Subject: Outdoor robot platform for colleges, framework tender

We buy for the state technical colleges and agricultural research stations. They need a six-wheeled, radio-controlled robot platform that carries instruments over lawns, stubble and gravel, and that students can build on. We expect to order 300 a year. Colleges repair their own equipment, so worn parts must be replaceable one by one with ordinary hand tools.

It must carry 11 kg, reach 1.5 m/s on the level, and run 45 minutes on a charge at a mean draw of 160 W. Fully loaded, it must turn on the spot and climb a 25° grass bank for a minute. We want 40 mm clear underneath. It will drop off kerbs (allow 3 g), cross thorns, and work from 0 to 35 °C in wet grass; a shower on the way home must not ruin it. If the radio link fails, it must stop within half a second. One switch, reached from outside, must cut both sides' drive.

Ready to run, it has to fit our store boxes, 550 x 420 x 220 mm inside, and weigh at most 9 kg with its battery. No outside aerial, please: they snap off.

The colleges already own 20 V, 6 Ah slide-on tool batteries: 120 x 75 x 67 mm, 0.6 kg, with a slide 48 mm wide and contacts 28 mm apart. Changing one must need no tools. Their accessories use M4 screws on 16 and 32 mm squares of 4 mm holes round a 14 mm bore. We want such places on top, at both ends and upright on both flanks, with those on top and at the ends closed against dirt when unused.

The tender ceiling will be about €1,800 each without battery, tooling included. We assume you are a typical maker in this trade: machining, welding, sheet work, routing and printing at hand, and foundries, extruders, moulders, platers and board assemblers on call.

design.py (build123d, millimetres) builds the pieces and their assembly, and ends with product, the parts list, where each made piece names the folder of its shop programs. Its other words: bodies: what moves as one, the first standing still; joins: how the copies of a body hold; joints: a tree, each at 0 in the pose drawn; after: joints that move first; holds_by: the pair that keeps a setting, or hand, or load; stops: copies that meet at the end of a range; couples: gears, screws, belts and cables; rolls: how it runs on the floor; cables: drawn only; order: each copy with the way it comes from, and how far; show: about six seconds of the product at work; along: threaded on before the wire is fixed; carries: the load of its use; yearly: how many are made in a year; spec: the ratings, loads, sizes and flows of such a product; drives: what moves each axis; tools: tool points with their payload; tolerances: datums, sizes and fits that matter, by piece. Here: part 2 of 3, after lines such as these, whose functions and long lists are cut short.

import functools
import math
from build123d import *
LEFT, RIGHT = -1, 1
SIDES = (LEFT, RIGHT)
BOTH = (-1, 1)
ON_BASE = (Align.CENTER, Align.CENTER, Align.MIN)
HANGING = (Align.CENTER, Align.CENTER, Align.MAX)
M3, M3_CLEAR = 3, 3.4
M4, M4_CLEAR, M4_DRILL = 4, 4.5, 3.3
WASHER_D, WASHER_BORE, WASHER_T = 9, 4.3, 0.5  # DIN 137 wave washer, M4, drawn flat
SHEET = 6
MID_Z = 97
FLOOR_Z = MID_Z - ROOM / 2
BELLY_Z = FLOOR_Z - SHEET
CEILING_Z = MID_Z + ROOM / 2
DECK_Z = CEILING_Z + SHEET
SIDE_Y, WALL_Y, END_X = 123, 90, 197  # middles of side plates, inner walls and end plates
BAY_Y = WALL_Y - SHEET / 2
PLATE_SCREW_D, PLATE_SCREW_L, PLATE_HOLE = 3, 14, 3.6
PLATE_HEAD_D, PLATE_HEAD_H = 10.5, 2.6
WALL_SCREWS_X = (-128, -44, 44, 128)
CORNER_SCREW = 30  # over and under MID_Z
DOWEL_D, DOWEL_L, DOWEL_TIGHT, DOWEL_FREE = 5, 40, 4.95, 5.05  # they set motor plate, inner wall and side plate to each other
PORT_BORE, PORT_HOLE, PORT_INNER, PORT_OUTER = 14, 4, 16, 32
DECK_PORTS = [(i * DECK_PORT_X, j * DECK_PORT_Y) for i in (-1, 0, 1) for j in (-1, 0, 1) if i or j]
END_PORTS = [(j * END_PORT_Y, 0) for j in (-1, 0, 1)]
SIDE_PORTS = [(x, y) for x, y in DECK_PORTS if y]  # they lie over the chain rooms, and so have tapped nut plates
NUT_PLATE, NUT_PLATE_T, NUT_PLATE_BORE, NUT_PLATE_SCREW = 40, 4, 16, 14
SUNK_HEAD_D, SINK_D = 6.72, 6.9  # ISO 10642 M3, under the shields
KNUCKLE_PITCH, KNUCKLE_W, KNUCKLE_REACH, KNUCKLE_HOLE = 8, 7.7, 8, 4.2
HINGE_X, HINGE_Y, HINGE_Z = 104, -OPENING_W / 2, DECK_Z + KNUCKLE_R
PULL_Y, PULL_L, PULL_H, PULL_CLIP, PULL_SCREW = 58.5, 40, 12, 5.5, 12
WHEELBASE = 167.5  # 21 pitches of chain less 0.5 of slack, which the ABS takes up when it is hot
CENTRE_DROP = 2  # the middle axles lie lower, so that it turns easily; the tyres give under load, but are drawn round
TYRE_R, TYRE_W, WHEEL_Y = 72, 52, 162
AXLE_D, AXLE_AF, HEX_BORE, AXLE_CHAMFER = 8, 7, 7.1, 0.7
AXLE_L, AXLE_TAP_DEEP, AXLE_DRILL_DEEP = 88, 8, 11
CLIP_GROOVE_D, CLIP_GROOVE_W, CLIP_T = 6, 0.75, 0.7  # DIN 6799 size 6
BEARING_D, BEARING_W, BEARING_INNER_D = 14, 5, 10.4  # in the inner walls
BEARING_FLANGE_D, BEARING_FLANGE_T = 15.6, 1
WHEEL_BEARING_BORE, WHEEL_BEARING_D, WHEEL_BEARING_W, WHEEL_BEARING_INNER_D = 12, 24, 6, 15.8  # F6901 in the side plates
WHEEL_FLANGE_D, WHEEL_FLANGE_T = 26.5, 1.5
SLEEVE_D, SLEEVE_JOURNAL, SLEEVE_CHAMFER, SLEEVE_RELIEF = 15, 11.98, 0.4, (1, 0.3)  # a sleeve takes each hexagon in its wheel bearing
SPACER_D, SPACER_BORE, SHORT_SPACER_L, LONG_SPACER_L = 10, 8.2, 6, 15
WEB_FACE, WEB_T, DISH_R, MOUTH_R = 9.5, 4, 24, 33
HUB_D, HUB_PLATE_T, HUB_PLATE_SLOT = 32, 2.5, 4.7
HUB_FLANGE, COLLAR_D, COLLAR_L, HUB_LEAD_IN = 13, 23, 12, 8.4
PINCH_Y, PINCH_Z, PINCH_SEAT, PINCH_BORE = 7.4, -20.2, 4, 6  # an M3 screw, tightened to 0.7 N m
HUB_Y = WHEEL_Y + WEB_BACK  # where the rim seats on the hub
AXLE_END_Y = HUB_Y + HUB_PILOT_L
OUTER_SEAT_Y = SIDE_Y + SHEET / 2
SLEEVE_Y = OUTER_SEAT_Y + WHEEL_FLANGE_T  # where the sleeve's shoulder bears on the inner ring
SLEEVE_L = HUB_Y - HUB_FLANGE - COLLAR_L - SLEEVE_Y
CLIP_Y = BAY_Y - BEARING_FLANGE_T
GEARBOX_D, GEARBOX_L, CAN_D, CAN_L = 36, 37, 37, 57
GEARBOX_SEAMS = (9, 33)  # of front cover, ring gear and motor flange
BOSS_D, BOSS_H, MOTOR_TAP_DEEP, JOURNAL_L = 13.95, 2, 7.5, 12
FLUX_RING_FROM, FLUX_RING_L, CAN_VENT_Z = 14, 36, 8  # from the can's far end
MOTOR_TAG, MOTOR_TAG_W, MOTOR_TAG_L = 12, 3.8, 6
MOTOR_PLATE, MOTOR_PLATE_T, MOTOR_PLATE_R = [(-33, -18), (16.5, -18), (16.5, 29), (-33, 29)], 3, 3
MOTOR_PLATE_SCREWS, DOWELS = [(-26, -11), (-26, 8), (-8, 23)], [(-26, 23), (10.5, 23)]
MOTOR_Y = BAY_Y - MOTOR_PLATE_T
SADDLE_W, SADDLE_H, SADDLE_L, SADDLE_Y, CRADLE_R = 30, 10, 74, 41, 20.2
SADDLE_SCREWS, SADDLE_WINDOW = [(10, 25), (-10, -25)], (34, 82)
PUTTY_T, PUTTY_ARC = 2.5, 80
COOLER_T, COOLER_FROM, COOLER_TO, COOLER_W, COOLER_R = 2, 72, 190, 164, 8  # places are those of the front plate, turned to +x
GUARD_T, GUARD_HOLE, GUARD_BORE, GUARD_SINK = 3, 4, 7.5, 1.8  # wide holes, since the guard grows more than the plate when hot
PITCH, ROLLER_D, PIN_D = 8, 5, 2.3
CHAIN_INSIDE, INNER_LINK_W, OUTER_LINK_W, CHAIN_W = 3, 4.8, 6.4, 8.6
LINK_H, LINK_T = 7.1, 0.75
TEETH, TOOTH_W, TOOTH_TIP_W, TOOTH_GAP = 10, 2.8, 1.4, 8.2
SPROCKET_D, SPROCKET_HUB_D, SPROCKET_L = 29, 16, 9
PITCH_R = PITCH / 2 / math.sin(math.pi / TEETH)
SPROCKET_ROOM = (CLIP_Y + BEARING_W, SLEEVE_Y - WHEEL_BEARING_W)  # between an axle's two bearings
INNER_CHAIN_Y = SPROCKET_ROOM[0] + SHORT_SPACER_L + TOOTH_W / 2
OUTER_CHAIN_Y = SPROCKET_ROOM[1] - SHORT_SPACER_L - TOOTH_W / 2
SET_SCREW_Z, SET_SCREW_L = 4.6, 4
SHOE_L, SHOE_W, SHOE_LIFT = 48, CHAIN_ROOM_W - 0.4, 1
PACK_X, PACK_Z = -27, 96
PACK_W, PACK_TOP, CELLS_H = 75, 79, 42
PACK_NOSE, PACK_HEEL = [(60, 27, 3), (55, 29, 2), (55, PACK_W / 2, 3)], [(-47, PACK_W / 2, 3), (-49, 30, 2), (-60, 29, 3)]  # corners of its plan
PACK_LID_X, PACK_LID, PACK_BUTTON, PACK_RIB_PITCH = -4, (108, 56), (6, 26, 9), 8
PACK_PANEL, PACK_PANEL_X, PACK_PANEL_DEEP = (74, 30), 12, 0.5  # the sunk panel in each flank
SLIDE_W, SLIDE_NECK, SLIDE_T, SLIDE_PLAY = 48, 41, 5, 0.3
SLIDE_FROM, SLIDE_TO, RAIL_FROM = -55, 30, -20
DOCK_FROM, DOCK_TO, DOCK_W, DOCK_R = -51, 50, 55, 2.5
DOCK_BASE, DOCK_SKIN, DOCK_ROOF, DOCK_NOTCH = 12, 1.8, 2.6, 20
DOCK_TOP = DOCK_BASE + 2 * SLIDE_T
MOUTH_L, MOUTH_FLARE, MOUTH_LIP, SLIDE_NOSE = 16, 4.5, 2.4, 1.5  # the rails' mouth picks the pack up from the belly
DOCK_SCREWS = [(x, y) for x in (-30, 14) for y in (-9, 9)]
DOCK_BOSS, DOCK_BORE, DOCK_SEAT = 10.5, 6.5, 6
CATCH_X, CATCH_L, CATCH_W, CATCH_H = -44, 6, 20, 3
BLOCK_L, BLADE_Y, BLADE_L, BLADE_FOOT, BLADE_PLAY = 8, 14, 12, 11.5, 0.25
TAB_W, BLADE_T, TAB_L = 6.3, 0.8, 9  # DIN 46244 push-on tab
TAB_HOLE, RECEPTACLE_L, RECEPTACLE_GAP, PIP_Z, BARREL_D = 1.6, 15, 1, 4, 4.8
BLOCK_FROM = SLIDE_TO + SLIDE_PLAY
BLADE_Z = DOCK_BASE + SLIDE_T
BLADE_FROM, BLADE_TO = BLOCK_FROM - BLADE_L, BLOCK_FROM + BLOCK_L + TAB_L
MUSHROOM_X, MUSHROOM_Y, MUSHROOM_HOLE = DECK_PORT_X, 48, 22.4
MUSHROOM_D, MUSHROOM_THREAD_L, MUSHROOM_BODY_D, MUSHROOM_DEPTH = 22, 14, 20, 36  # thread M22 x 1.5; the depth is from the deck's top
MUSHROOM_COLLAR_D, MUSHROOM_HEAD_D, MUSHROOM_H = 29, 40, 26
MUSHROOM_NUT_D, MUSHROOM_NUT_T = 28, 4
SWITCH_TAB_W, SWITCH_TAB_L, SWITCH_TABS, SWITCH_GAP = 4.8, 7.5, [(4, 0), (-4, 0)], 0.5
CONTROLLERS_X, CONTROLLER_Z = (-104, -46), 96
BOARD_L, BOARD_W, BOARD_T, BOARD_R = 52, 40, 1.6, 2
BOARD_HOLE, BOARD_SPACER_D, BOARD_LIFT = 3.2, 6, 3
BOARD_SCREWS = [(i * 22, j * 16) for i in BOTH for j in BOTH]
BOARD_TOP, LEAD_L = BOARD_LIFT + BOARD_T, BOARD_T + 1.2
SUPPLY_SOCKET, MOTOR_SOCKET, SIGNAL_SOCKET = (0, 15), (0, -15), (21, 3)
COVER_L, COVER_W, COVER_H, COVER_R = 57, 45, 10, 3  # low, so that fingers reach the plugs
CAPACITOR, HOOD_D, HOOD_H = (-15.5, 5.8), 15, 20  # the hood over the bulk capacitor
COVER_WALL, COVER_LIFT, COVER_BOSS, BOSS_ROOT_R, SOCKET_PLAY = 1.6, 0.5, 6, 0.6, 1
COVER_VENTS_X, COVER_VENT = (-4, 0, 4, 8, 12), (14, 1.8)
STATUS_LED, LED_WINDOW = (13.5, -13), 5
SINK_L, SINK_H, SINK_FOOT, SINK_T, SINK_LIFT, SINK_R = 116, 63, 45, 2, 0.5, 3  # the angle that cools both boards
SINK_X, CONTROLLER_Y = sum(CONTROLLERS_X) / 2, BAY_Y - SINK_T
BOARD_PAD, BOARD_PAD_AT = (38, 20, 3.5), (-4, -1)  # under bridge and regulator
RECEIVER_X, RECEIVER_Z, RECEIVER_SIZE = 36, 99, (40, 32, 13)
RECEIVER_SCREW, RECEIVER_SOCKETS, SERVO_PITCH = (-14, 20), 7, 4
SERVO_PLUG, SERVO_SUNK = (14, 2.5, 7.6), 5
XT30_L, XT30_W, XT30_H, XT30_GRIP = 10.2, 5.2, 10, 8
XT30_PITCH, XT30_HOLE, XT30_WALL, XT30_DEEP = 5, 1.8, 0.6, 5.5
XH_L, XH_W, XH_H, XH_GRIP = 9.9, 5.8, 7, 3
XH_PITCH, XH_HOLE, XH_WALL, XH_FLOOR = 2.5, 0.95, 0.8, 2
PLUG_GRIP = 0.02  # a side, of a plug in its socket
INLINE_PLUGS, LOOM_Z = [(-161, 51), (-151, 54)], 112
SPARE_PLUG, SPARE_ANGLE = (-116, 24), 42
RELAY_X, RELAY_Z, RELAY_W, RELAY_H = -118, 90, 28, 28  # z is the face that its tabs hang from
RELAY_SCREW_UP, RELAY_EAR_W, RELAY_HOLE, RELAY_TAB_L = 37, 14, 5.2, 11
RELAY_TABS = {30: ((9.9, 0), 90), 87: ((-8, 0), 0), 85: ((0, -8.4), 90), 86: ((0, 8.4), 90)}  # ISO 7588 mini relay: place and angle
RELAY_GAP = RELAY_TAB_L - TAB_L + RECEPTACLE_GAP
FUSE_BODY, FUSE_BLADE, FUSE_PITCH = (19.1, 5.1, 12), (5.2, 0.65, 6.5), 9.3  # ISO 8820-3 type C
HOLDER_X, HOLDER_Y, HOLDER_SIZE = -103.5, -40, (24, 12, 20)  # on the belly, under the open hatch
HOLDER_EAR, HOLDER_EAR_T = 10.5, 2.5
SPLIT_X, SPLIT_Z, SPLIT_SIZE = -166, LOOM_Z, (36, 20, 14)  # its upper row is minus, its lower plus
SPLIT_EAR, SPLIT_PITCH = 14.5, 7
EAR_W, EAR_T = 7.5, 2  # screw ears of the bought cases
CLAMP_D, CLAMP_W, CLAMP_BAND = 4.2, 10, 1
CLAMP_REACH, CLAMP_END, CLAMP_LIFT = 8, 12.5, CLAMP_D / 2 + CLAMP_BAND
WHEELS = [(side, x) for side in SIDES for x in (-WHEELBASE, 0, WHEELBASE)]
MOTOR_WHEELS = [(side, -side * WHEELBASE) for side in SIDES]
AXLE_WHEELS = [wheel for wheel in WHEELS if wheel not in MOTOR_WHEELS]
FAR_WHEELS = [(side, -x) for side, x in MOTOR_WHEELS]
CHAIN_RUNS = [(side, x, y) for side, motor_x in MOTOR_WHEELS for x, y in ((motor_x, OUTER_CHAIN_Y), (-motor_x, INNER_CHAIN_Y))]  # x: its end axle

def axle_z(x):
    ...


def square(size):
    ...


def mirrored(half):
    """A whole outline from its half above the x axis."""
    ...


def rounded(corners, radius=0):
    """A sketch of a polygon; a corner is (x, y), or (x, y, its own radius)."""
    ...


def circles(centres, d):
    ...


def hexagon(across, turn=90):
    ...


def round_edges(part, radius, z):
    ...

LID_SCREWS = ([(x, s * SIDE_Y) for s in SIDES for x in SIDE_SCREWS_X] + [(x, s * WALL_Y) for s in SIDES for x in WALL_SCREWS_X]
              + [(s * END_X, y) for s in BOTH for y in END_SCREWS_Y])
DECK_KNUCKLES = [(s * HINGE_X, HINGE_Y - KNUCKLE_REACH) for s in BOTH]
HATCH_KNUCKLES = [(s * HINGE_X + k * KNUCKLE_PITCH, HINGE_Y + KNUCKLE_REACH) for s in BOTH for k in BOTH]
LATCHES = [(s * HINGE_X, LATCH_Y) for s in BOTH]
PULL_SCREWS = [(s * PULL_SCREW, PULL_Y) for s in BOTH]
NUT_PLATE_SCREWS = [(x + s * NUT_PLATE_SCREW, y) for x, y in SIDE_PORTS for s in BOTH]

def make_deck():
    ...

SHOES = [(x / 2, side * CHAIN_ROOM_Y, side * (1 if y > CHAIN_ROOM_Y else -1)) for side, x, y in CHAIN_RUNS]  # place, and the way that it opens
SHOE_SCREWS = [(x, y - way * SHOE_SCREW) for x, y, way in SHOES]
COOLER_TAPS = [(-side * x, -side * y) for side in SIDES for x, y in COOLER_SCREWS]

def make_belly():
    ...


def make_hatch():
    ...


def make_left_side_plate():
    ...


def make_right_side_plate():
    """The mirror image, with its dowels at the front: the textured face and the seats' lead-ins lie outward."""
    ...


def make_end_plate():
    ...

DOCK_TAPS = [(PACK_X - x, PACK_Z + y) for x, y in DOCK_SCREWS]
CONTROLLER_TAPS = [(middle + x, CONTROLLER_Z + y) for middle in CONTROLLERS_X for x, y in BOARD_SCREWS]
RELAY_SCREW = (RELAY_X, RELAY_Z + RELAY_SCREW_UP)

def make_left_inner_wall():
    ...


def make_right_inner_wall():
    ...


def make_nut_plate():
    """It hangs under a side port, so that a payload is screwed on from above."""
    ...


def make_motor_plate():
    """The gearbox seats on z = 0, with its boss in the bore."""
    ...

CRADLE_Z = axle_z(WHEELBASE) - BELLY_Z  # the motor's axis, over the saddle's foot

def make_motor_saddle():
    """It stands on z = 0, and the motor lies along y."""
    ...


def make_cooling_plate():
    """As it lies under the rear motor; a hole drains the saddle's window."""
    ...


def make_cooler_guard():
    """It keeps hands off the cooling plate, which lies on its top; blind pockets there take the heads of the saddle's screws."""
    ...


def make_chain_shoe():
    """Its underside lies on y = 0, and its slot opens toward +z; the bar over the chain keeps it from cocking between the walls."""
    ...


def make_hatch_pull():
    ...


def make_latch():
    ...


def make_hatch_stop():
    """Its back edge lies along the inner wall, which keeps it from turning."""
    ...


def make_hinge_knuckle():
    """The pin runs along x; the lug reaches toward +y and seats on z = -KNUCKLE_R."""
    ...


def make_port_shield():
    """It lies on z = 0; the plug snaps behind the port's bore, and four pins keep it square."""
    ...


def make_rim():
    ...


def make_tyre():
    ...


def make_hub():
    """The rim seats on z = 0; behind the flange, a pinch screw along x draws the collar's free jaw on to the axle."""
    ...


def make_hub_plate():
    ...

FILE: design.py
def hex_shaft(start, end):
    """A length of rounded hexagon with chamfered ends, tapped in its outer end."""
    with BuildPart() as shaft:
        with Locations((0, 0, start)):
            Cylinder(AXLE_D / 2, end - start, align=ON_BASE)
        chamfer(shaft.edges().filter_by(GeomType.CIRCLE), AXLE_CHAMFER)
        extrude(hexagon(AXLE_AF, 0), 2 * AXLE_L, both=True, mode=Mode.INTERSECT)
        with Locations((0, 0, end)):
            Hole(M4 / 2, AXLE_TAP_DEEP)
            Hole(M4_DRILL / 2, AXLE_DRILL_DEEP)
    return shaft.part


def make_axle():
    """Its outer end lies on z = 0."""
    with BuildPart() as axle:
        add(hex_shaft(-AXLE_L, 0))
        with BuildSketch(Plane.XY.offset(CLIP_Y - AXLE_END_Y)):
            Circle(AXLE_D)
            Circle(CLIP_GROOVE_D / 2, mode=Mode.SUBTRACT)
        extrude(amount=-CLIP_GROOVE_W, mode=Mode.SUBTRACT)
    return axle.part


def make_bearing_sleeve():
    """Its shoulder lies on z = 0, and the journal points toward -z."""
    with BuildPart() as sleeve:
        Cylinder(SLEEVE_D / 2, SLEEVE_L, align=ON_BASE)
        Cylinder(SLEEVE_JOURNAL / 2, WHEEL_BEARING_W, align=HANGING)
        chamfer(round_edges(sleeve, SLEEVE_JOURNAL / 2, -WHEEL_BEARING_W), SLEEVE_CHAMFER)
        with BuildSketch():
            Circle(SLEEVE_JOURNAL / 2)
            Circle(SLEEVE_JOURNAL / 2 - SLEEVE_RELIEF[1], mode=Mode.SUBTRACT)
        extrude(amount=-SLEEVE_RELIEF[0], mode=Mode.SUBTRACT)
        extrude(hexagon(HEX_BORE, 0), SLEEVE_L, both=True, mode=Mode.SUBTRACT)
        with Locations((0, 0, -WHEEL_BEARING_W)):
            Cone(HUB_LEAD_IN / 2, HUB_LEAD_IN / 2 - 1, 1, align=ON_BASE, mode=Mode.SUBTRACT)
    return sleeve.part


def ring(outside, bore, height):
    with BuildPart() as part:
        Cylinder(outside / 2, height, align=ON_BASE)
        Hole(bore / 2)
    return part.part


def make_short_spacer():
    return ring(SPACER_D, SPACER_BORE, SHORT_SPACER_L)


def make_long_spacer():
    return ring(SPACER_D, SPACER_BORE, LONG_SPACER_L)


# ---------------------------------------------------------------- dock and controller

def rail_section(x, flare=0, lift=0):
    """Across the upper rail at x; its groove and lip stand further out by flare, and its lip higher by lift."""
    way, neck, back = (size + flare for size in (SLIDE_W / 2 + SLIDE_PLAY, SLIDE_NECK / 2 + SLIDE_PLAY, DOCK_W / 2))
    lip, root, under = DOCK_BASE + SLIDE_T + 2 * SLIDE_PLAY + lift, SLIDE_W / 2, DOCK_BASE - DOCK_ROOF
    with BuildSketch(Plane.YZ.offset(x)) as section:
        Polygon((root, DOCK_BASE), (root, under), (back, under), (back, DOCK_TOP - 2), (back - 2, DOCK_TOP), (neck, DOCK_TOP),
                (neck, lip), (way, lip), (way, DOCK_BASE), align=None)
    return section.sketch


def dock_rail():
    with BuildPart() as rail:
        loft([rail_section(RAIL_FROM - MOUTH_L, MOUTH_FLARE, MOUTH_LIP), rail_section(RAIL_FROM)], ruled=True)
        extrude(rail_section(RAIL_FROM), BLOCK_FROM + BLOCK_L - RAIL_FROM, dir=(1, 0, 0))
    return rail.part


def make_battery_dock():
    """Its back lies on z = 0; the pack slides on toward +x, under the lips of two rails with a flared mouth."""
    length, middle, way = DOCK_TO - DOCK_FROM, (DOCK_TO + DOCK_FROM) / 2, SLIDE_W / 2 + SLIDE_PLAY
    slots = [((BLADE_FROM + BLADE_TO) / 2, s * BLADE_Y) for s in BOTH]
    slot_l, slot_w = BLADE_TO - BLADE_FROM + 2 * BLADE_PLAY, BLADE_T + 2 * BLADE_PLAY
    pocket_l, pocket_w = CATCH_L + SLIDE_PLAY, CATCH_W + 2
    with BuildPart() as dock:
        with BuildSketch():
            with Locations((middle, 0)):
                RectangleRounded(length, DOCK_W, DOCK_R)
        extrude(amount=DOCK_BASE)
        with BuildSketch():  # hollow back, with bosses, two ribs and a notch for the middle axle
            with Locations((middle, 0)):
                RectangleRounded(length - 2 * DOCK_SKIN, DOCK_W - 2 * DOCK_SKIN, DOCK_R - DOCK_SKIN)
            with Locations(*[(middle, y) for _, y in DOCK_SCREWS[:2]]):
                Rectangle(length, DOCK_SKIN, mode=Mode.SUBTRACT)
            add(circles(DOCK_SCREWS, DOCK_BOSS), mode=Mode.SUBTRACT)
            with Locations(*slots):
                Rectangle(slot_l + 4 * DOCK_SKIN, slot_w + 2 * DOCK_SKIN, mode=Mode.SUBTRACT)
            with Locations((CATCH_X, 0)):
                Rectangle(pocket_l + 3 * DOCK_SKIN, pocket_w + 2 * DOCK_SKIN, mode=Mode.SUBTRACT)
            with Locations((PACK_X, axle_z(0) - PACK_Z)):
                Rectangle(DOCK_NOTCH, DOCK_NOTCH)
        extrude(amount=DOCK_BASE - DOCK_ROOF, mode=Mode.SUBTRACT)
        add([dock_rail(), dock_rail().mirror(Plane.XZ)])
        with Locations((BLOCK_FROM + BLOCK_L / 2, 0, DOCK_BASE)):
            Box(BLOCK_L, 2 * way, DOCK_TOP - DOCK_BASE, align=ON_BASE)
        with Locations(*slots):
            Box(slot_l, slot_w, BLADE_Z + TAB_W / 2 + BLADE_PLAY, align=ON_BASE, mode=Mode.SUBTRACT)
        with Locations((CATCH_X, 0, DOCK_BASE)):
            Box(pocket_l, pocket_w, CATCH_H + SLIDE_PLAY, align=HANGING, mode=Mode.SUBTRACT)
        with Locations(*[(x, y, DOCK_BASE) for x, y in DOCK_SCREWS]):
            CounterBoreHole(M3_CLEAR / 2, DOCK_BORE / 2, DOCK_BASE - DOCK_SEAT)
    return dock.part


def make_dock_blade():
    """It goes in from the dock's back. Its foot, on y = 0, stands on the wall, and the dock's block bridges its top."""
    root, top, under = BLOCK_FROM + BLOCK_L, BLADE_Z + TAB_W / 2, BLADE_Z - TAB_W / 2
    with BuildPart() as blade:
        extrude(rounded([(BLADE_FROM, 0, 0.5), (BLADE_TO, 0, 0.5), (BLADE_TO, BLADE_FOOT, 0.5), (root, BLADE_FOOT, 0.5), (root, under, 0.5),
                         (BLADE_TO - 1, under), (BLADE_TO, under + 1), (BLADE_TO, top - 1), (BLADE_TO - 1, top), (BLADE_FROM, top, 2)]), BLADE_T)
        with Locations((root + RECEPTACLE_GAP + PIP_Z, BLADE_Z)):
            Hole(TAB_HOLE / 2)
    return blade.part


SINK_HOLES = [(x - SINK_X, z - FLOOR_Z - SINK_LIFT) for x, z in CONTROLLER_TAPS]


def make_controller_heat_sink():
    """The upright lies against y = 0; the foot lies on z = 0 and reaches toward -y, over the cool belly."""
    with BuildPart() as sink:
        with BuildSketch(Plane.YZ):
            add(rounded([(0, 0, 2 * SINK_T), (0, SINK_H), (-SINK_T, SINK_H), (-SINK_T, SINK_T, SINK_T), (-SINK_FOOT, SINK_T), (-SINK_FOOT, 0)]))
        extrude(amount=SINK_L / 2, both=True)
        fillet(sink.edges().filter_by(Axis.Z).group_by(Axis.Y)[0] + sink.edges().filter_by(Axis.Y).group_by(Axis.Z)[-1], SINK_R)
        with Locations(*[Location((x, 0, z), (90, 0, 0)) for x, z in SINK_HOLES]):
            Hole(PLATE_HOLE / 2)
    return sink.part


XT30_PINS = [(s * XT30_PITCH / 2, 0) for s in BOTH]
XH_PINS = [(k * XH_PITCH, 0) for k in (-1, 0, 1)]


def make_controller_board():
    with BuildPart() as board:
        with BuildSketch():
            RectangleRounded(BOARD_L, BOARD_W, BOARD_R)
            add(circles(BOARD_SCREWS, BOARD_HOLE), mode=Mode.SUBTRACT)
            with Locations(SUPPLY_SOCKET, MOTOR_SOCKET):
                add(circles(XT30_PINS, XT30_HOLE), mode=Mode.SUBTRACT)
            with Locations(Location(SIGNAL_SOCKET, 90)):
                add(circles(XH_PINS, XH_HOLE), mode=Mode.SUBTRACT)
        extrude(amount=BOARD_T)
    return board.part


def cover_body(inset):
    """The cover's outside, or with an inset of its wall the room in it."""
    top, radius = COVER_H - inset, COVER_WALL - inset / 2
    with BuildPart() as body:
        with BuildSketch(Plane.XY.offset(COVER_LIFT)):
            RectangleRounded(COVER_L - 2 * inset, COVER_W - 2 * inset, COVER_R - inset)
        extrude(amount=top - COVER_LIFT, taper=1)
        fillet(body.faces().sort_by(Axis.Z)[-1].edges(), radius)
        with Locations((*CAPACITOR, top)):
            Cone(HOOD_D / 2 - inset, HOOD_D / 2 - inset - 0.15, HOOD_H - COVER_H, align=ON_BASE)
        fillet(body.faces().sort_by(Axis.Z)[-1].edges(), radius)
        fillet(round_edges(body, HOOD_D / 2 - inset, top), BOSS_ROOT_R + inset / 2)
    return body.part


def make_controller_cover():
    """The heat sink's face lies on z = 0; four bosses press the board on to its spacers."""
    with BuildPart() as cover:
        add(cover_body(0))
        add(cover_body(COVER_WALL), mode=Mode.SUBTRACT)
        with Locations(*[(x, y, BOARD_TOP) for x, y in BOARD_SCREWS]):
            Cone(COVER_BOSS / 2 - 0.15, COVER_BOSS / 2, COVER_H - COVER_WALL - BOARD_TOP, align=ON_BASE)
            Cone(M3_CLEAR / 2 + 0.12, M3_CLEAR / 2, COVER_H - BOARD_TOP, align=ON_BASE, mode=Mode.SUBTRACT)
        fillet(round_edges(cover, COVER_BOSS / 2, COVER_H - COVER_WALL), BOSS_ROOT_R)
        with BuildSketch(Plane.XY.offset(COVER_H)):
            with Locations(SUPPLY_SOCKET, MOTOR_SOCKET):
                RectangleRounded(XT30_L + 2 * SOCKET_PLAY, XT30_W + 2 * SOCKET_PLAY, SOCKET_PLAY)
            with Locations(SIGNAL_SOCKET):
                RectangleRounded(XH_W + 2 * SOCKET_PLAY, XH_L + 2 * SOCKET_PLAY, SOCKET_PLAY)
            with Locations(*[(x, 0) for x in COVER_VENTS_X]):
                SlotOverall(*COVER_VENT, rotation=90)
            add(circles([STATUS_LED], LED_WINDOW))
        extrude(amount=-COVER_WALL, taper=3, mode=Mode.SUBTRACT)
    return cover.part


# ---------------------------------------------------------------- bought: fasteners

SOCKET_HEADS = {M3: (5.5, 3, 2.5), M4: (7, 4, 3)}  # ISO 4762: head, height, key
BUTTON_HEADS = {M3: (5.7, 1.65, 2), M4: (7.6, 2.2, 2.5)}  # ISO 7380


def cap_screw(d, length):
    head, height, key = SOCKET_HEADS[d]
    with BuildPart() as screw:
        Cylinder(head / 2, height, align=ON_BASE)
        Cylinder(d / 2, length, align=HANGING)
        chamfer(round_edges(screw, head / 2, height) + round_edges(screw, d / 2, -length), d / 10)
        with BuildSketch(Plane.XY.offset(height)):
            add(hexagon(key))
        extrude(amount=-0.55 * height, mode=Mode.SUBTRACT)
    return screw.part


def button_screw(d, length):
    head, height, key = BUTTON_HEADS[d]
    with BuildPart() as screw:
        with BuildSketch(Plane.XZ):
            with BuildLine():
                Polyline((0.21 * head, height), (0, height), (0, -length), (0.4 * d, -length), (d / 2, d / 10 - length),
                         (d / 2, 0), (head / 2, 0), (head / 2, 0.3))
                RadiusArc((0.21 * head, height), (head / 2, 0.3), 0.6 * head)
            make_face()
        revolve(axis=Axis.Z)
        with BuildSketch(Plane.XY.offset(height)):
            add(hexagon(key))
        extrude(amount=-0.6 * height, mode=Mode.SUBTRACT)
    return screw.part


def make_sunk_screw(length):
    """ISO 10642 M3; its top lies on z = 0."""
    with BuildPart() as screw:
        Cylinder(M3 / 2, length, align=HANGING)
        chamfer(round_edges(screw, M3 / 2, -length), M3 / 10)
        Cone(M3 / 2, SUNK_HEAD_D / 2, (SUNK_HEAD_D - M3) / 2, align=HANGING)
        extrude(hexagon(2), -1.3, mode=Mode.SUBTRACT)
    return screw.part


def make_dowel():
    with BuildPart() as dowel:
        Cylinder(DOWEL_D / 2, DOWEL_L, align=ON_BASE)
        chamfer(dowel.edges().filter_by(GeomType.CIRCLE), 0.5)
    return dowel.part


def make_plate_screw():
    r, brim, crown = PLATE_SCREW_D / 2, PLATE_HEAD_D / 2, PLATE_HEAD_H
    with BuildPart() as screw:
        with BuildSketch(Plane.XZ):
            with BuildLine():
                Polyline((1.2, crown), (0, crown), (0, -PLATE_SCREW_L), (0.6, -PLATE_SCREW_L), (r, 1.5 - PLATE_SCREW_L),
                         (r, 0), (brim, 0), (brim, 0.9), (3.9, 1.3))
                RadiusArc((1.2, crown), (3.9, 1.3), 5)
            make_face()
        revolve(axis=Axis.Z)
        for plane in (Plane.XZ, Plane.YZ):
            with BuildSketch(plane):
                Polygon((-2.1, crown), (-0.7, 0.5), (0.7, 0.5), (2.1, crown), align=None)
            extrude(amount=0.45, both=True, mode=Mode.SUBTRACT)
    return screw.part


def make_set_screw():
    with BuildPart() as screw:
        Cylinder(M4 / 2, SET_SCREW_L, align=HANGING)
        chamfer(round_edges(screw, M4 / 2, -SET_SCREW_L), 0.45)
        extrude(hexagon(2), -1.6, mode=Mode.SUBTRACT)
    return screw.part


def make_lock_nut():
    with BuildPart() as nut:
        extrude(hexagon(7), 3.2)
        with Locations((0, 0, 3.2)):
            Cone(3.3, 2.8, 1.8, align=ON_BASE)
        Hole(M4 / 2)
    return nut.part


def make_e_clip():
    with BuildPart() as clip:
        add(ring(12, CLIP_GROOVE_D, CLIP_T))
        Box(5.3, 12, 2, align=(Align.CENTER, Align.MAX, Align.MIN), mode=Mode.SUBTRACT)
    return clip.part

def make_cable_clip():
    """The cable runs along x over the origin; the screw lies toward +y."""
    outer = CLAMP_D / 2 + CLAMP_BAND
    with BuildPart() as clip:
        with BuildSketch(Plane.YZ):
            with Locations((0, outer)):
                Circle(outer)
            Rectangle(CLAMP_END, 2 * CLAMP_BAND, align=(Align.MIN, Align.MIN))
            with Locations((0, outer)):
                Circle(CLAMP_D / 2, mode=Mode.SUBTRACT)
        extrude(amount=CLAMP_W / 2, both=True)
        fillet(clip.edges().filter_by(Axis.Z).group_by(Axis.Y)[-1], 4)
        with Locations((0, CLAMP_REACH)):
            Hole(M3_CLEAR / 2)
    return clip.part


# ---------------------------------------------------------------- bought: drive

def flanged_ring(d, width, inner_d, flange_d, flange_t):
    """A bearing's outer ring: the flange seats on z = 0, and the shields or seals lie 0.3 below the faces."""
    r, low, bore = d / 2, flange_t - width, inner_d / 2 + 0.05
    land = r - d / 20
    with BuildPart() as outer:
        with BuildSketch(Plane.XZ):
            Polygon((r, 0), (flange_d / 2, 0), (flange_d / 2, flange_t), (land, flange_t), (land, flange_t - 0.3), (bore, flange_t - 0.3),
                    (bore, low + 0.3), (land, low + 0.3), (land, low), (r - 0.2, low), (r, low + 0.2), align=None)
        revolve(axis=Axis.Z)
    return outer.part


def make_wheel_bearing_outer_ring():
    return flanged_ring(WHEEL_BEARING_D, WHEEL_BEARING_W, WHEEL_BEARING_INNER_D, WHEEL_FLANGE_D, WHEEL_FLANGE_T)


def make_wheel_bearing_inner_ring():
    with BuildPart() as inner:
        with Locations((0, 0, WHEEL_FLANGE_T)):
            Cylinder(WHEEL_BEARING_INNER_D / 2, WHEEL_BEARING_W, align=HANGING)
        Hole(WHEEL_BEARING_BORE / 2)
    return inner.part


def make_bearing_outer_ring():
    return flanged_ring(BEARING_D, BEARING_W, BEARING_INNER_D, BEARING_FLANGE_D, BEARING_FLANGE_T)


def make_bearing_inner_ring():
    with BuildPart() as inner:
        with Locations((0, 0, BEARING_FLANGE_T)):
            Cylinder(BEARING_INNER_D / 2, BEARING_W, align=HANGING)
        extrude(hexagon(HEX_BORE), BEARING_W, both=True, mode=Mode.SUBTRACT)
    return inner.part


def make_gearbox():
    """Its face lies on z = 0, and the shaft points toward +z."""
    with BuildPart() as box:
        Cylinder(GEARBOX_D / 2, GEARBOX_L, align=HANGING)
        chamfer(box.edges().filter_by(GeomType.CIRCLE), 0.4)
        with Locations(*[(0, 0, -z) for z in GEARBOX_SEAMS]):
            add(ring(GEARBOX_D, GEARBOX_D - 0.8, 0.5), mode=Mode.SUBTRACT)
        Cylinder(BOSS_D / 2, BOSS_H, align=ON_BASE)
        chamfer(round_edges(box, BOSS_D / 2, BOSS_H), 0.3)
        with Locations(*square(PORT_INNER)):
            Hole(M4 / 2, MOTOR_TAP_DEEP)
        Cylinder(AXLE_D / 2 + 0.05, 2 * JOURNAL_L, mode=Mode.SUBTRACT)
    return box.part


def make_motor_can():
    end = -GEARBOX_L - CAN_L
    with BuildPart() as motor:
        with Locations((0, 0, end)):
            Cylinder(CAN_D / 2 - 0.6, CAN_L, align=ON_BASE)
            fillet(round_edges(motor, CAN_D / 2 - 0.6, end), 1.2)
            Cylinder(6.5, 3.5, align=HANGING)  # rear bearing
            with Locations((0, MOTOR_TAG), (0, -MOTOR_TAG)):
                Box(MOTOR_TAG_W, 0.5, MOTOR_TAG_L, align=HANGING)
        with Locations((0, 0, end + FLUX_RING_FROM)):
            Cylinder(CAN_D / 2, FLUX_RING_L, align=ON_BASE)
        with Locations(*[Location((s * CAN_D / 2, 0, end + CAN_VENT_Z)) for s in BOTH]):
            Box(4, 10, 3, mode=Mode.SUBTRACT)  # vents
    return motor.part


def make_motor_shaft():
    with BuildPart() as shaft:
        add(hex_shaft(BOSS_H - 1, AXLE_END_Y - MOTOR_Y))
        with Locations((0, 0, BOSS_H)):
            Cylinder(AXLE_D / 2, BOSS_H + JOURNAL_L, align=HANGING)
    return shaft.part


def make_motor_pad():
    """In the saddle's frame, at its free thickness."""
    with BuildPart() as pad:
        with BuildSketch(Plane.XZ):
            with Locations((0, CRADLE_Z)):
                Circle(CRADLE_R)
                Circle(CRADLE_R - PUTTY_T, mode=Mode.SUBTRACT)
            reach = CRADLE_Z * math.tan(math.radians(PUTTY_ARC / 2))
            Polygon((0, CRADLE_Z), (-reach, 0), (reach, 0), align=None, mode=Mode.INTERSECT)
        extrude(amount=SADDLE_L / 2, both=True)
    return pad.part


def make_sprocket():
    """The teeth are centred on z = 0, with a gap toward +y; the hub points toward +z."""
    seat, tip = ROLLER_D / 2 + 0.05, SPROCKET_D / 2
    with BuildPart() as sprocket:
        with BuildSketch(Plane.XZ):
            Polygon((0, -TOOTH_W / 2), (tip - seat, -TOOTH_W / 2), (tip, -TOOTH_TIP_W / 2), (tip, TOOTH_TIP_W / 2), (tip - seat, TOOTH_W / 2),
                    (SPROCKET_HUB_D / 2, TOOTH_W / 2), (SPROCKET_HUB_D / 2, SPROCKET_L - TOOTH_W / 2), (0, SPROCKET_L - TOOTH_W / 2), align=None)
        revolve(axis=Axis.Z)
        flank = Vector(-seat, 0).rotate(Axis.Z, -60) + Vector(PITCH_R, 0)
        with BuildSketch():
            with PolarLocations(0, TEETH, 90):
                with Locations((PITCH_R, 0)):
                    Circle(seat)
                add(rounded(mirrored([(flank.X, flank.Y), (tip, TOOTH_GAP / 2), (tip + 1, TOOTH_GAP / 2)])))
        extrude(amount=TOOTH_W / 2, both=True, mode=Mode.SUBTRACT)
        extrude(hexagon(HEX_BORE), SPROCKET_L, both=True, mode=Mode.SUBTRACT)
        with Locations(Location((0, 0, SET_SCREW_Z), (0, 90, 0))):
            Cylinder(M4 / 2, SPROCKET_HUB_D, align=ON_BASE, mode=Mode.SUBTRACT)
    return sprocket.part


def link_places():
    """The links of one chain: round the middle axle, at the origin, and an end axle toward +x. The upper run sags; the lower lies taut over its shoe."""
    run, far, pins = round(WHEELBASE / PITCH), Vector(WHEELBASE, CENTRE_DROP), []
    spare, hanging = run * PITCH - far.length, [k - run // 2 for k in range(run)]
    lifted = [(k > 0) - (k < 0) for k in hanging]
    for start, end, way, slopes in ((Vector(), far, 1, hanging), (far, Vector(), -1, lifted)):
        out, link = Vector(0, way * PITCH_R), (end - start).normalized() * PITCH
        turn, pin = math.degrees(math.sqrt(2 * spare / PITCH / sum(k * k for k in slopes))), start + out
        for k in slopes:
            pins.append(pin)
            pin += link.rotate(Axis.Z, k * turn)
        pins += [end + out.rotate(Axis.Z, -k * 360 / TEETH) for k in range(TEETH // 2)]
    return [Location((p + q) / 2, (0, 0, math.degrees(math.atan2(q.Y - p.Y, q.X - p.X)))) for p, q in zip(pins, pins[1:] + pins[:1])]


@functools.cache
def make_chain():
    links = link_places()
    with BuildPart() as chain:
        for places, inside, outside in ((links[::2], CHAIN_INSIDE, INNER_LINK_W), (links[1::2], OUTER_LINK_W - 2 * LINK_T, OUTER_LINK_W)):
            with BuildSketch(Plane.XY.offset(inside / 2), Plane.XY.offset(-outside / 2)):
                with Locations(*places):
                    SlotCenterToCenter(PITCH, LINK_H)
            extrude(amount=(outside - inside) / 2)
        with Locations(*[link * Pos(PITCH / 2, 0) for link in links]):
            Cylinder(ROLLER_D / 2, CHAIN_INSIDE)
            Cylinder(PIN_D / 2, CHAIN_W)
    return chain.part


# ---------------------------------------------------------------- bought: electrics

def make_battery():
    """Drawn in the dock's frame: the slide toward z = 0, the cells away from it."""
    slide, shoulder, cells = DOCK_BASE + SLIDE_PLAY, DOCK_TOP + SLIDE_PLAY, PACK_TOP - CELLS_H
    length, middle, heel = SLIDE_TO - SLIDE_FROM, (SLIDE_TO + SLIDE_FROM) / 2, PACK_HEEL[-1][0]
    with BuildPart() as pack:
        with BuildSketch(Plane.XY.offset(cells)):
            add(rounded(mirrored(PACK_NOSE + PACK_HEEL)))
        extrude(amount=CELLS_H)
        chamfer(pack.faces().sort_by(Axis.Z)[-1].edges(), 1.5)
        with BuildSketch(Plane.XY.offset(cells)):
            with Locations((PACK_LID_X, 0)):
                RectangleRounded(*PACK_LID, 5)
        extrude(amount=shoulder - cells, taper=5)
        with Locations((middle, 0, slide)):
            Box(length, SLIDE_NECK, shoulder - slide, align=ON_BASE)
            Box(length, SLIDE_W, SLIDE_T, align=ON_BASE)
        chamfer([e for e in pack.edges().filter_by(Axis.Z) if abs(e.center().X - SLIDE_TO) < 0.01 and abs(e.center().Y) > SLIDE_W / 2 - 0.01], SLIDE_NOSE)
        with BuildSketch(*[Plane.XZ.offset(y) for y in (PACK_W / 2 - PACK_PANEL_DEEP, -PACK_W / 2)]):
            with Locations((PACK_PANEL_X, cells + CELLS_H / 2)):
                RectangleRounded(*PACK_PANEL, 3)
        extrude(amount=PACK_PANEL_DEEP, mode=Mode.SUBTRACT)
        with BuildSketch(Plane.XZ):  # sprung catch
            Polygon((CATCH_X - CATCH_L / 2, slide), (CATCH_X - CATCH_L / 2, DOCK_BASE - CATCH_H),
                    (CATCH_X - 1, DOCK_BASE - CATCH_H), (CATCH_X + CATCH_L / 2, slide), align=None)
        extrude(amount=CATCH_W / 2, both=True)
        with Locations((heel + PACK_BUTTON[0] / 2, 0, (shoulder + cells) / 2)):
            Box(*PACK_BUTTON)
        with Locations(*[(heel, k * PACK_RIB_PITCH, cells + CELLS_H / 2) for k in range(-2, 3)]):
            Box(2, 2.5, 30, mode=Mode.SUBTRACT)  # grip ribs
        with Locations(*[(SLIDE_TO, s * BLADE_Y, DOCK_BASE) for s in BOTH]):
            Box(2 * BLADE_L + 2, BLADE_T, SLIDE_T + TAB_W / 2 + 1, align=ON_BASE, mode=Mode.SUBTRACT)  # sprung contacts
    return pack.part


def make_stop_button():
    """Its collar seats on z = 0. It is drawn as one piece, with its head up: the drive is on."""
    body, thread, collar, head = (d / 2 for d in (MUSHROOM_BODY_D, MUSHROOM_D, MUSHROOM_COLLAR_D, MUSHROOM_HEAD_D))
    with BuildPart() as button:
        with BuildSketch(Plane.XZ):
            Polygon((0, -MUSHROOM_DEPTH), (body, -MUSHROOM_DEPTH), (body, -MUSHROOM_THREAD_L), (thread, -MUSHROOM_THREAD_L), (thread, 0),
                    (collar, 0), (collar, 3), (12, 3), (12, 12), (head, 15), (head, MUSHROOM_H - 5), (head - 5, MUSHROOM_H), (0, MUSHROOM_H), align=None)
        revolve(axis=Axis.Z)
        with Locations(*[(x, y, -MUSHROOM_DEPTH - SWITCH_TAB_L / 2) for x, y in SWITCH_TABS]):
            Box(0.8, SWITCH_TAB_W, SWITCH_TAB_L)
        with Locations(*[Location((x, y, -MUSHROOM_DEPTH - SWITCH_TAB_L * 0.6), (0, 90, 0)) for x, y in SWITCH_TABS]):
            Cylinder(SWITCH_TAB_W / 7, 2, mode=Mode.SUBTRACT)
    return button.part


def receptacle(tab_w, tab_l):
    """An insulated push-on terminal: its mouth lies on z = 0, and the lead leaves toward +z."""
    with BuildPart() as sleeve:
        with BuildSketch():
            RectangleRounded(3.4, tab_w + 1.8, 1)
        extrude(amount=tab_l + 1)
        with Locations((0, 0, tab_l + 1)):
            Cylinder(BARREL_D / 2, RECEPTACLE_L - tab_l - 1, align=ON_BASE)
        Box(BLADE_T, tab_w, tab_l, align=ON_BASE, mode=Mode.SUBTRACT)
        with Locations(Location((0, 0, PIP_Z), (0, 90, 0))):  # the pip that snaps into the tab's hole
            Cone(0.45, 0.65, BLADE_T / 2, align=ON_BASE)
    return sleeve.part


def xt30_section(inset=0):
    """Two clipped corners, at the minus pole, key the plug."""
    x, y, clip = XT30_L / 2 - inset, XT30_W / 2 - inset, 1.4 - inset / 2
    return rounded(mirrored([(x, y - clip), (x - clip, y), (-x, y)]))


def xt30_socket(pins):
    with BuildPart() as socket:
        extrude(xt30_section(), XT30_H)
        with BuildSketch(Plane.XY.offset(XT30_H)):
            add(xt30_section(XT30_WALL))
        extrude(amount=-XT30_DEEP, mode=Mode.SUBTRACT)
        if pins:
            extrude(circles(XT30_PINS, XT30_HOLE - 0.1), -LEAD_L)
    return socket.part


def xt30_plug(pins):
    """Drawn in its socket's frame. It has the shrouded contacts, and so lies on the live side."""
    with BuildPart() as plug:
        with BuildSketch(Plane.XY.offset(XT30_H)):
            add(xt30_section())
        extrude(amount=XT30_GRIP)
        with BuildSketch(Plane.XY.offset(XT30_H)):
            add(xt30_section(XT30_WALL - PLUG_GRIP))
        extrude(amount=0.2 - XT30_DEEP)
        if pins:
            with Locations(*[(x, y, XT30_H + XT30_GRIP) for x, y in XT30_PINS]):
                Cylinder((XT30_HOLE - 0.1) / 2, LEAD_L, align=ON_BASE)
    return plug.part


def xh_section(inset):
    with BuildSketch() as section:
        Rectangle(XH_L - 2 * inset, XH_W - 2 * inset)
        if inset:
            with Locations((0, XH_W / 2 - inset)):
                Rectangle(1.5, inset)  # key
    return section.sketch


def make_signal_socket():
    with BuildPart() as socket:
        extrude(xh_section(0), XH_H)
        with BuildSketch(Plane.XY.offset(XH_H)):
            add(xh_section(XH_WALL))
        extrude(amount=XH_FLOOR - XH_H, mode=Mode.SUBTRACT)
        extrude(circles(XH_PINS, XH_HOLE - 0.1), -LEAD_L)
    return socket.part


def make_signal_plug():
    with BuildPart() as plug:
        with BuildSketch(Plane.XY.offset(XH_FLOOR)):
            add(xh_section(XH_WALL - PLUG_GRIP))
        extrude(amount=XH_H - XH_FLOOR + XH_GRIP)
    return plug.part


def cased_unit(size, ears, ear_t=EAR_T):
    """A plastic case that stands on z = 0, with a screw ear at each of two points."""
    with BuildPart() as case:
        with BuildSketch():
            RectangleRounded(*size[:2], 2)
        extrude(amount=size[2])
        chamfer(case.faces().sort_by(Axis.Z)[-1].edges(), 0.8)
        with BuildSketch():
            for x, y in ears:
                with Locations((x, y / 2)):
                    SlotCenterToCenter(abs(y), EAR_W, rotation=90)
            add(circles(ears, M3_CLEAR), mode=Mode.SUBTRACT)
        extrude(amount=ear_t)
    return case.part


def make_receiver():
    with BuildPart() as receiver:
        add(cased_unit(RECEIVER_SIZE, [(s * RECEIVER_SCREW[0], s * RECEIVER_SCREW[1]) for s in BOTH]))
        with Locations((-RECEIVER_SIZE[0] / 2, 0, RECEIVER_SIZE[2] / 2)):
            with GridLocations(0, SERVO_PITCH, 1, RECEIVER_SOCKETS):  # six channels and the bind socket
                Box(2 * SERVO_SUNK, *(size - 2 * PLUG_GRIP for size in SERVO_PLUG[1:]), mode=Mode.SUBTRACT)
    return receiver.part


def make_board_pad():
    """At its free thickness."""
    with BuildPart() as pad:
        Box(*BOARD_PAD, align=ON_BASE)
    return pad.part


def make_servo_plug():
    with BuildPart() as plug:
        Box(*SERVO_PLUG, align=(Align.MAX, Align.CENTER, Align.CENTER))
    return plug.part


def make_relay():
    """Its tabs hang from z = 0, and its ear lies toward -y."""
    with BuildPart() as relay:
        with BuildSketch():
            RectangleRounded(RELAY_W, RELAY_W, 2)
        extrude(amount=RELAY_H)
        with BuildSketch(Plane.XZ.offset(RELAY_W / 2)):
            with Locations((0, RELAY_H)):
                SlotCenterToCenter(2 * (RELAY_SCREW_UP - RELAY_H), RELAY_EAR_W, rotation=90)
            add(circles([(0, RELAY_SCREW_UP)], RELAY_HOLE), mode=Mode.SUBTRACT)
        extrude(amount=-EAR_T)
        with Locations(*[Location(*tab) for tab in RELAY_TABS.values()]):
            Box(BLADE_T, TAB_W, RELAY_TAB_L, align=HANGING)
            with Locations(Location((0, 0, -RELAY_GAP - PIP_Z), (0, 90, 0))):
                Cylinder(TAB_HOLE / 2, BLADE_T, mode=Mode.SUBTRACT)
    return relay.part


def make_fuse_holder():
    """The fuse plugs into its top; its two leads leave toward -y."""
    with BuildPart() as holder:
        add(cased_unit(HOLDER_SIZE, [(0, s * HOLDER_EAR) for s in BOTH], HOLDER_EAR_T))
        with Locations((0, 0, HOLDER_SIZE[2])):
            with GridLocations(FUSE_PITCH, 0, 2, 1):
                Box(FUSE_BLADE[0], FUSE_BLADE[1] - 2 * PLUG_GRIP, FUSE_BLADE[2], align=HANGING, mode=Mode.SUBTRACT)
    return holder.part


def make_fuse():
    with BuildPart() as fuse:
        Box(*FUSE_BODY, align=ON_BASE)
        fillet(fuse.edges().filter_by(Axis.Z), 1)
        with GridLocations(FUSE_PITCH, 0, 2, 1):
            Box(*FUSE_BLADE, align=HANGING)
    return fuse.part


def make_distribution_block():
    return cased_unit(SPLIT_SIZE, [(0, s * SPLIT_EAR) for s in BOTH])


# ---------------------------------------------------------------- places

FLIP, QUARTER = Rot(0, 180, 0), Rot(0, 0, 90)


def facing(way, x, y, z):
    """A place whose z axis points along y (way = 1) or against it, with its y axis up."""
    return Plane(origin=(x, y, z), x_dir=(-way, 0, 0), z_dir=(0, way, 0)).location


def endwise(way, x, y, z):
    """A place whose z axis points along x (way = 1) or against it, with its y axis up."""
    return Plane(origin=(x, y, z), x_dir=(0, way, 0), z_dir=(way, 0, 0)).location


def on_axle(wheel, y):
    side, x = wheel
    return facing(side, x, side * y, axle_z(x))


def in_bay(side, x, z, height=0):
    return facing(-side, x, side * (BAY_Y - height), z)


def in_chain_room(side, x, z, height=0):
    return facing(side, x, side * (BAY_Y + SHEET + height), z)


SPROCKETS = ([(wheel, on_axle(wheel, INNER_CHAIN_Y)) for wheel in AXLE_WHEELS]
             + [(wheel, on_axle(wheel, OUTER_CHAIN_Y) * FLIP) for side, x in MOTOR_WHEELS for wheel in ((side, x), (side, 0))])
SHORT_SPACERS = ([(wheel, SPROCKET_ROOM[0]) for wheel in AXLE_WHEELS]
                 + [(wheel, SPROCKET_ROOM[1] - SHORT_SPACER_L) for wheel in WHEELS if wheel not in FAR_WHEELS])
CHAINS = [facing(round(-x / WHEELBASE), 0, side * y, axle_z(0)) for side, x, y in CHAIN_RUNS]
MOTORS = [on_axle(wheel, MOTOR_Y) for wheel in MOTOR_WHEELS]
COOLERS = [Pos(0, 0, BELLY_Z) * Rot(0, 0, 90 * (1 + side)) for side in SIDES]
SADDLES = [place * Pos(WHEELBASE, -SADDLE_Y) for place in COOLERS]
HUBS = [on_axle(wheel, HUB_Y) * QUARTER for wheel in WHEELS]
SHIELDS = ([Pos(x, y, DECK_Z) for x, y in [(0, 0), *DECK_PORTS]]
           + [endwise(s, s * (END_X + SHEET / 2), y, MID_Z) for s in BOTH for y, _ in END_PORTS])
PLATE_SCREWS = {
    "deck": [Pos(x, y, DECK_Z) for x, y in LID_SCREWS],
    **{("wall", s): [Pos(x, s * WALL_Y, BELLY_Z) * FLIP for x in WALL_SCREWS_X] for s in SIDES},
    "belly": [Pos(x, y, BELLY_Z) * FLIP for x, y in LID_SCREWS if abs(x) == END_X or abs(y) == SIDE_Y],
    "pull": [Pos(x, y, CEILING_Z) * FLIP for x, y in PULL_SCREWS],
    **{("side", s): [facing(s, i * END_X, s * OUTER_SEAT_Y, MID_Z + j * CORNER_SCREW) for i in BOTH for j in BOTH] for s in SIDES},
    **{("end", s): [endwise(s, s * (END_X + SHEET / 2), side * WALL_Y, MID_Z - CORNER_SCREW) for side in SIDES] for s in BOTH},
}
HINGE_HALF = KNUCKLE_PITCH + KNUCKLE_W / 2
DOCK = in_bay(LEFT, PACK_X, PACK_Z)
MUSHROOM = Pos(MUSHROOM_X, MUSHROOM_Y, DECK_Z) * QUARTER
CONTROLLERS = [in_bay(RIGHT, x, CONTROLLER_Z, SINK_T) for x in CONTROLLERS_X]
INLETS = [place * Pos(*SUPPLY_SOCKET, BOARD_TOP) for place in CONTROLLERS]
OUTLETS = [place * Pos(*MOTOR_SOCKET, BOARD_TOP + XT30_H + XT30_GRIP) * Rot(180, 0, 0) for place in CONTROLLERS]
SIGNAL_SOCKETS = [place * Pos(*SIGNAL_SOCKET, BOARD_TOP) * QUARTER for place in CONTROLLERS]
LEAD_SOCKETS = [facing(-1, x, y + XT30_H, LOOM_Z) * QUARTER for x, y in INLINE_PLUGS]
SPARE = Pos(*SPARE_PLUG, LOOM_Z) * Rot(0, 0, SPARE_ANGLE) * endwise(-1, XT30_H + XT30_GRIP, 0, 0) * QUARTER
RECEIVER = in_bay(RIGHT, RECEIVER_X, RECEIVER_Z)
SERVO_PLUGS = [RECEIVER * Pos(SERVO_SUNK - RECEIVER_SIZE[0] / 2, y, RECEIVER_SIZE[2] / 2) for y in (SERVO_PITCH, -SERVO_PITCH)]
DOCK_TERMINALS = [DOCK * Pos(BLOCK_FROM + BLOCK_L + RECEPTACLE_GAP, s * BLADE_Y, BLADE_Z) * Rot(0, 90, 0) * QUARTER for s in BOTH]
RELAY = Pos(RELAY_X, RELAY_W / 2 - BAY_Y, RELAY_Z)
RELAY_TERMINALS = {number: RELAY * Location(*tab) * Pos(0, 0, -RELAY_GAP) * FLIP for number, tab in RELAY_TABS.items()}
SWITCH_TERMINALS = [MUSHROOM * Pos(x, y, -MUSHROOM_DEPTH - SWITCH_GAP) * FLIP for x, y in SWITCH_TABS]
CLAMP_PLACES = {LEFT: in_chain_room, RIGHT: in_bay}

if __name__ == "__main__":
    tyre, rim, hub, hub_plate, axle = make_tyre(), make_rim(), make_hub(), make_hub_plate(), make_axle()
    end_plate, shield, knuckle, latch, stop = make_end_plate(), make_port_shield(), make_hinge_knuckle(), make_latch(), make_hatch_stop()
    board, cover, blade = make_controller_board(), make_controller_cover(), make_dock_blade()
    gearbox, can, motor_shaft, sprocket = make_gearbox(), make_motor_can(), make_motor_shaft(), make_sprocket()
    outer_ring, inner_ring, chain = make_bearing_outer_ring(), make_bearing_inner_ring(), make_chain()
    wheel_outer_ring, wheel_inner_ring, sleeve = make_wheel_bearing_outer_ring(), make_wheel_bearing_inner_ring(), make_bearing_sleeve()
    short_spacer, long_spacer, shoe, nut_plate = make_short_spacer(), make_long_spacer(), make_chain_shoe(), make_nut_plate()
    motor_plate, dowel, saddle, cooler = make_motor_plate(), make_dowel(), make_motor_saddle(), make_cooling_plate()
    guard, stop_nut = make_cooler_guard(), ring(MUSHROOM_NUT_D, MUSHROOM_D, MUSHROOM_NUT_T)
    motor_pad, board_pad = make_motor_pad(), make_board_pad()
    plate_screw, set_screw, lock_nut, e_clip, cable_clip = make_plate_screw(), make_set_screw(), make_lock_nut(), make_e_clip(), make_cable_clip()
    m4x14, m4x16, m4x25, m4x30, m3x12 = cap_screw(M4, 14), cap_screw(M4, 16), cap_screw(M4, 25), cap_screw(M4, 30), cap_screw(M3, 12)
    low_m4x10, low_m4x40, low_m3x12, low_m3x8 = button_screw(M4, 10), button_screw(M4, 40), button_screw(M3, 12), button_screw(M3, 8)
    m3x18, sunk_m3x10 = cap_screw(M3, 18), make_sunk_screw(10)
    wave_washer, board_spacer = ring(WASHER_D, WASHER_BORE, WASHER_T), ring(BOARD_SPACER_D, BOARD_HOLE, BOARD_LIFT)
    board_socket, lead_socket, board_plug, plug = xt30_socket(True), xt30_socket(False), xt30_plug(True), xt30_plug(False)
    signal_socket, signal_plug = make_signal_socket(), make_signal_plug()
    servo_plug, power_terminal, switch_terminal = make_servo_plug(), receptacle(TAB_W, TAB_L - 0.8), receptacle(SWITCH_TAB_W, SWITCH_TAB_L - 0.3)
    assembly = Compound(children=[
        Pos(0, 0, BELLY_Z) * make_belly(),  # Belly-1
        Pos(0, 0, CEILING_Z) * make_deck(),  # Deck-1
        Pos(0, 0, CEILING_Z) * make_hatch(),  # Hatch-1
        facing(LEFT, 0, SHEET - OUTER_SEAT_Y, MID_Z) * make_left_side_plate(),  # Left side plate-1
        facing(RIGHT, 0, OUTER_SEAT_Y - SHEET, MID_Z) * make_right_side_plate(),  # Right side plate-1
        in_bay(LEFT, 0, MID_Z, -SHEET) * make_left_inner_wall(),  # Left inner wall-1
        in_bay(RIGHT, 0, MID_Z, -SHEET) * make_right_inner_wall(),  # Right inner wall-1
        *[endwise(s, s * (END_X - SHEET / 2), 0, MID_Z) * end_plate for s in BOTH],  # End plate
        *[place * plate_screw for places in PLATE_SCREWS.values() for place in places],  # Plate screw
        *[place * shield for place in SHIELDS],  # Port shield
        *[Pos(x, y, CEILING_Z - NUT_PLATE_T) * nut_plate for x, y in SIDE_PORTS],  # Nut plate
        *[Pos(x, y, DECK_Z - (SINK_D - SUNK_HEAD_D) / 2) * sunk_m3x10 for x, y in NUT_PLATE_SCREWS],  # Nut plate screw, nylon patch

        facing(-1, 0, PULL_Y + SHEET / 2, DECK_Z) * make_hatch_pull(),  # Hatch pull-1
        *[Pos(x, HINGE_Y, HINGE_Z) * knuckle for x, _ in HATCH_KNUCKLES],  # Hinge knuckle
        *[Pos(x, HINGE_Y, HINGE_Z) * Rot(0, 0, 180) * knuckle for x, _ in DECK_KNUCKLES],  # Hinge knuckle
        *[Pos(x, y, HINGE_Z) * m4x16 for x, y in HATCH_KNUCKLES + DECK_KNUCKLES],  # Hinge screw
        *[endwise(-1, x - HINGE_HALF, HINGE_Y, HINGE_Z) * m4x30 for x, _ in DECK_KNUCKLES],  # Hinge pin
        *[endwise(1, x + HINGE_HALF, HINGE_Y, HINGE_Z) * QUARTER * lock_nut for x, _ in DECK_KNUCKLES],  # Lock nut
        *[Pos(x, y, DECK_Z) * latch for x, y in LATCHES],  # Latch
        *[Pos(x, y, CEILING_Z - SHEET) * stop for x, y in LATCHES],  # Hatch stop
        *[Pos(x, y, DECK_Z + SHEET) * m4x25 for x, y in LATCHES],  # Latch screw
        *[Pos(x, y, CEILING_Z - SHEET) * FLIP * wave_washer for x, y in LATCHES],  # Wave washer
        *[Pos(x, y, CEILING_Z - SHEET - WASHER_T) * FLIP * lock_nut for x, y in LATCHES],  # Lock nut
        *[on_axle(wheel, WHEEL_Y) * tyre for wheel in WHEELS],  # Tyre
        *[on_axle(wheel, WHEEL_Y) * rim for wheel in WHEELS],  # Rim
        *[place * hub for place in HUBS],  # Hub
        *[place * Pos(PINCH_SEAT, PINCH_Y, PINCH_Z) * Rot(0, 90, 0) * m3x12 for place in HUBS],  # Pinch screw, nylon patch
        *[on_axle(wheel, WHEEL_Y + WEB_FACE) * hub_plate for wheel in WHEELS],  # Hub plate
        *[on_axle(wheel, WHEEL_Y + WEB_FACE + HUB_PLATE_T) * Pos(*hole) * m4x14 for wheel in WHEELS for hole in square(PORT_INNER)],  # Wheel screw, nylon patch
        *[on_axle(wheel, AXLE_END_Y) * QUARTER * axle for wheel in AXLE_WHEELS],  # Axle
        *[on_axle(wheel, CLIP_Y - CLIP_T) * e_clip for wheel in AXLE_WHEELS],  # E-clip
        *[on_axle(wheel, BAY_Y) * FLIP * outer_ring for wheel in AXLE_WHEELS],  # Bearing outer ring
        *[on_axle(wheel, BAY_Y) * FLIP * inner_ring for wheel in AXLE_WHEELS],  # Bearing inner ring
        *[on_axle(wheel, OUTER_SEAT_Y) * wheel_outer_ring for wheel in WHEELS],  # Wheel bearing outer ring
        *[on_axle(wheel, OUTER_SEAT_Y) * wheel_inner_ring for wheel in WHEELS],  # Wheel bearing inner ring
        *[on_axle(wheel, SLEEVE_Y) * QUARTER * sleeve for wheel in WHEELS],  # Bearing sleeve
        *[place * gearbox for place in MOTORS],  # Gearbox
        *[place * can for place in MOTORS],  # Motor
        *[place * QUARTER * motor_shaft for place in MOTORS],  # Motor shaft
        *[place * motor_plate for place in MOTORS],  # Motor plate
        *[place * Pos(*at, MOTOR_PLATE_T) * low_m4x10 for place in MOTORS for at in square(PORT_INNER)],  # Motor screw, nylon patch
        *[place * Pos(*at) * FLIP * low_m4x10 for place in MOTORS for at in MOTOR_PLATE_SCREWS],  # Motor plate screw, nylon patch
        *[place * Pos(*at) * dowel for place in MOTORS for at in DOWELS],  # Dowel
        *[place * Pos(0, 0, -COOLER_T) * cooler for place in COOLERS],  # Cooling plate
        *[place * Pos(0, 0, -COOLER_T - GUARD_T) * guard for place in COOLERS],  # Cooler guard
        *[place * saddle for place in SADDLES],  # Motor saddle
        *[place * motor_pad for place in SADDLES],  # Motor thermal pad
        *[place * Pos(*at, -COOLER_T) * FLIP * low_m3x8 for place in SADDLES for at in SADDLE_SCREWS],  # Cooling plate screw, nylon patch
        *[Pos(x, y, BELLY_Z - COOLER_T - GUARD_T + GUARD_SINK) * FLIP * low_m3x8 for x, y in COOLER_TAPS],  # Cooling plate screw, nylon patch
        *[place * sprocket for _, place in SPROCKETS],  # Sprocket
        *[place * Pos(AXLE_AF / 2 + SET_SCREW_L, 0, SET_SCREW_Z) * Rot(0, 90, 0) * set_screw for _, place in SPROCKETS],  # Set screw, nylon patch
        *[on_axle(wheel, y) * short_spacer for wheel, y in SHORT_SPACERS],  # Short spacer
        *[on_axle(wheel, SPROCKET_ROOM[1] - LONG_SPACER_L) * long_spacer for wheel in FAR_WHEELS],  # Long spacer
        *[place * chain for place in CHAINS],  # Chain
        *[facing(way, x, y, FLOOR_Z + SHOE_LIFT) * shoe for x, y, way in SHOES],  # Chain shoe
        *[Pos(x, y, BELLY_Z) * FLIP * low_m4x40 for x, y in SHOE_SCREWS],  # Shoe screw
        *[Pos(x, y, FLOOR_Z) * wave_washer for x, y in SHOE_SCREWS],  # Wave washer
        *[Pos(x, y, FLOOR_Z + WASHER_T) * lock_nut for x, y in SHOE_SCREWS],  # Lock nut
        DOCK * make_battery_dock(),  # Battery dock-1
        *[DOCK * Pos(0, s * BLADE_Y + BLADE_T / 2) * Rot(90, 0, 0) * blade for s in BOTH],  # Dock blade
        *[in_bay(LEFT, x, z, DOCK_SEAT) * low_m3x12 for x, z in DOCK_TAPS],  # Dock screw, nylon patch
        *[place * power_terminal for place in (*DOCK_TERMINALS, *RELAY_TERMINALS.values())],  # Power terminal
        DOCK * make_battery(),  # Battery-1
        Pos(HOLDER_X, HOLDER_Y, FLOOR_Z) * make_fuse_holder(),  # Fuse holder-1
        Pos(HOLDER_X, HOLDER_Y, FLOOR_Z + HOLDER_SIZE[2]) * make_fuse(),  # Fuse-1
        RELAY * make_relay(),  # Relay-1
        in_bay(LEFT, *RELAY_SCREW, EAR_T) * wave_washer,  # Wave washer-7
        in_bay(LEFT, *RELAY_SCREW, EAR_T + WASHER_T) * m4x16,  # Relay screw-1
        in_chain_room(LEFT, *RELAY_SCREW) * lock_nut,  # Lock nut-9
        in_bay(LEFT, SPLIT_X, SPLIT_Z) * make_distribution_block(),  # Distribution block-1
        MUSHROOM * make_stop_button(),  # Stop button-1
        MUSHROOM * Pos(0, 0, -SHEET - MUSHROOM_NUT_T) * stop_nut,  # Stop button nut-1
        *[place * switch_terminal for place in SWITCH_TERMINALS],  # Switch terminal
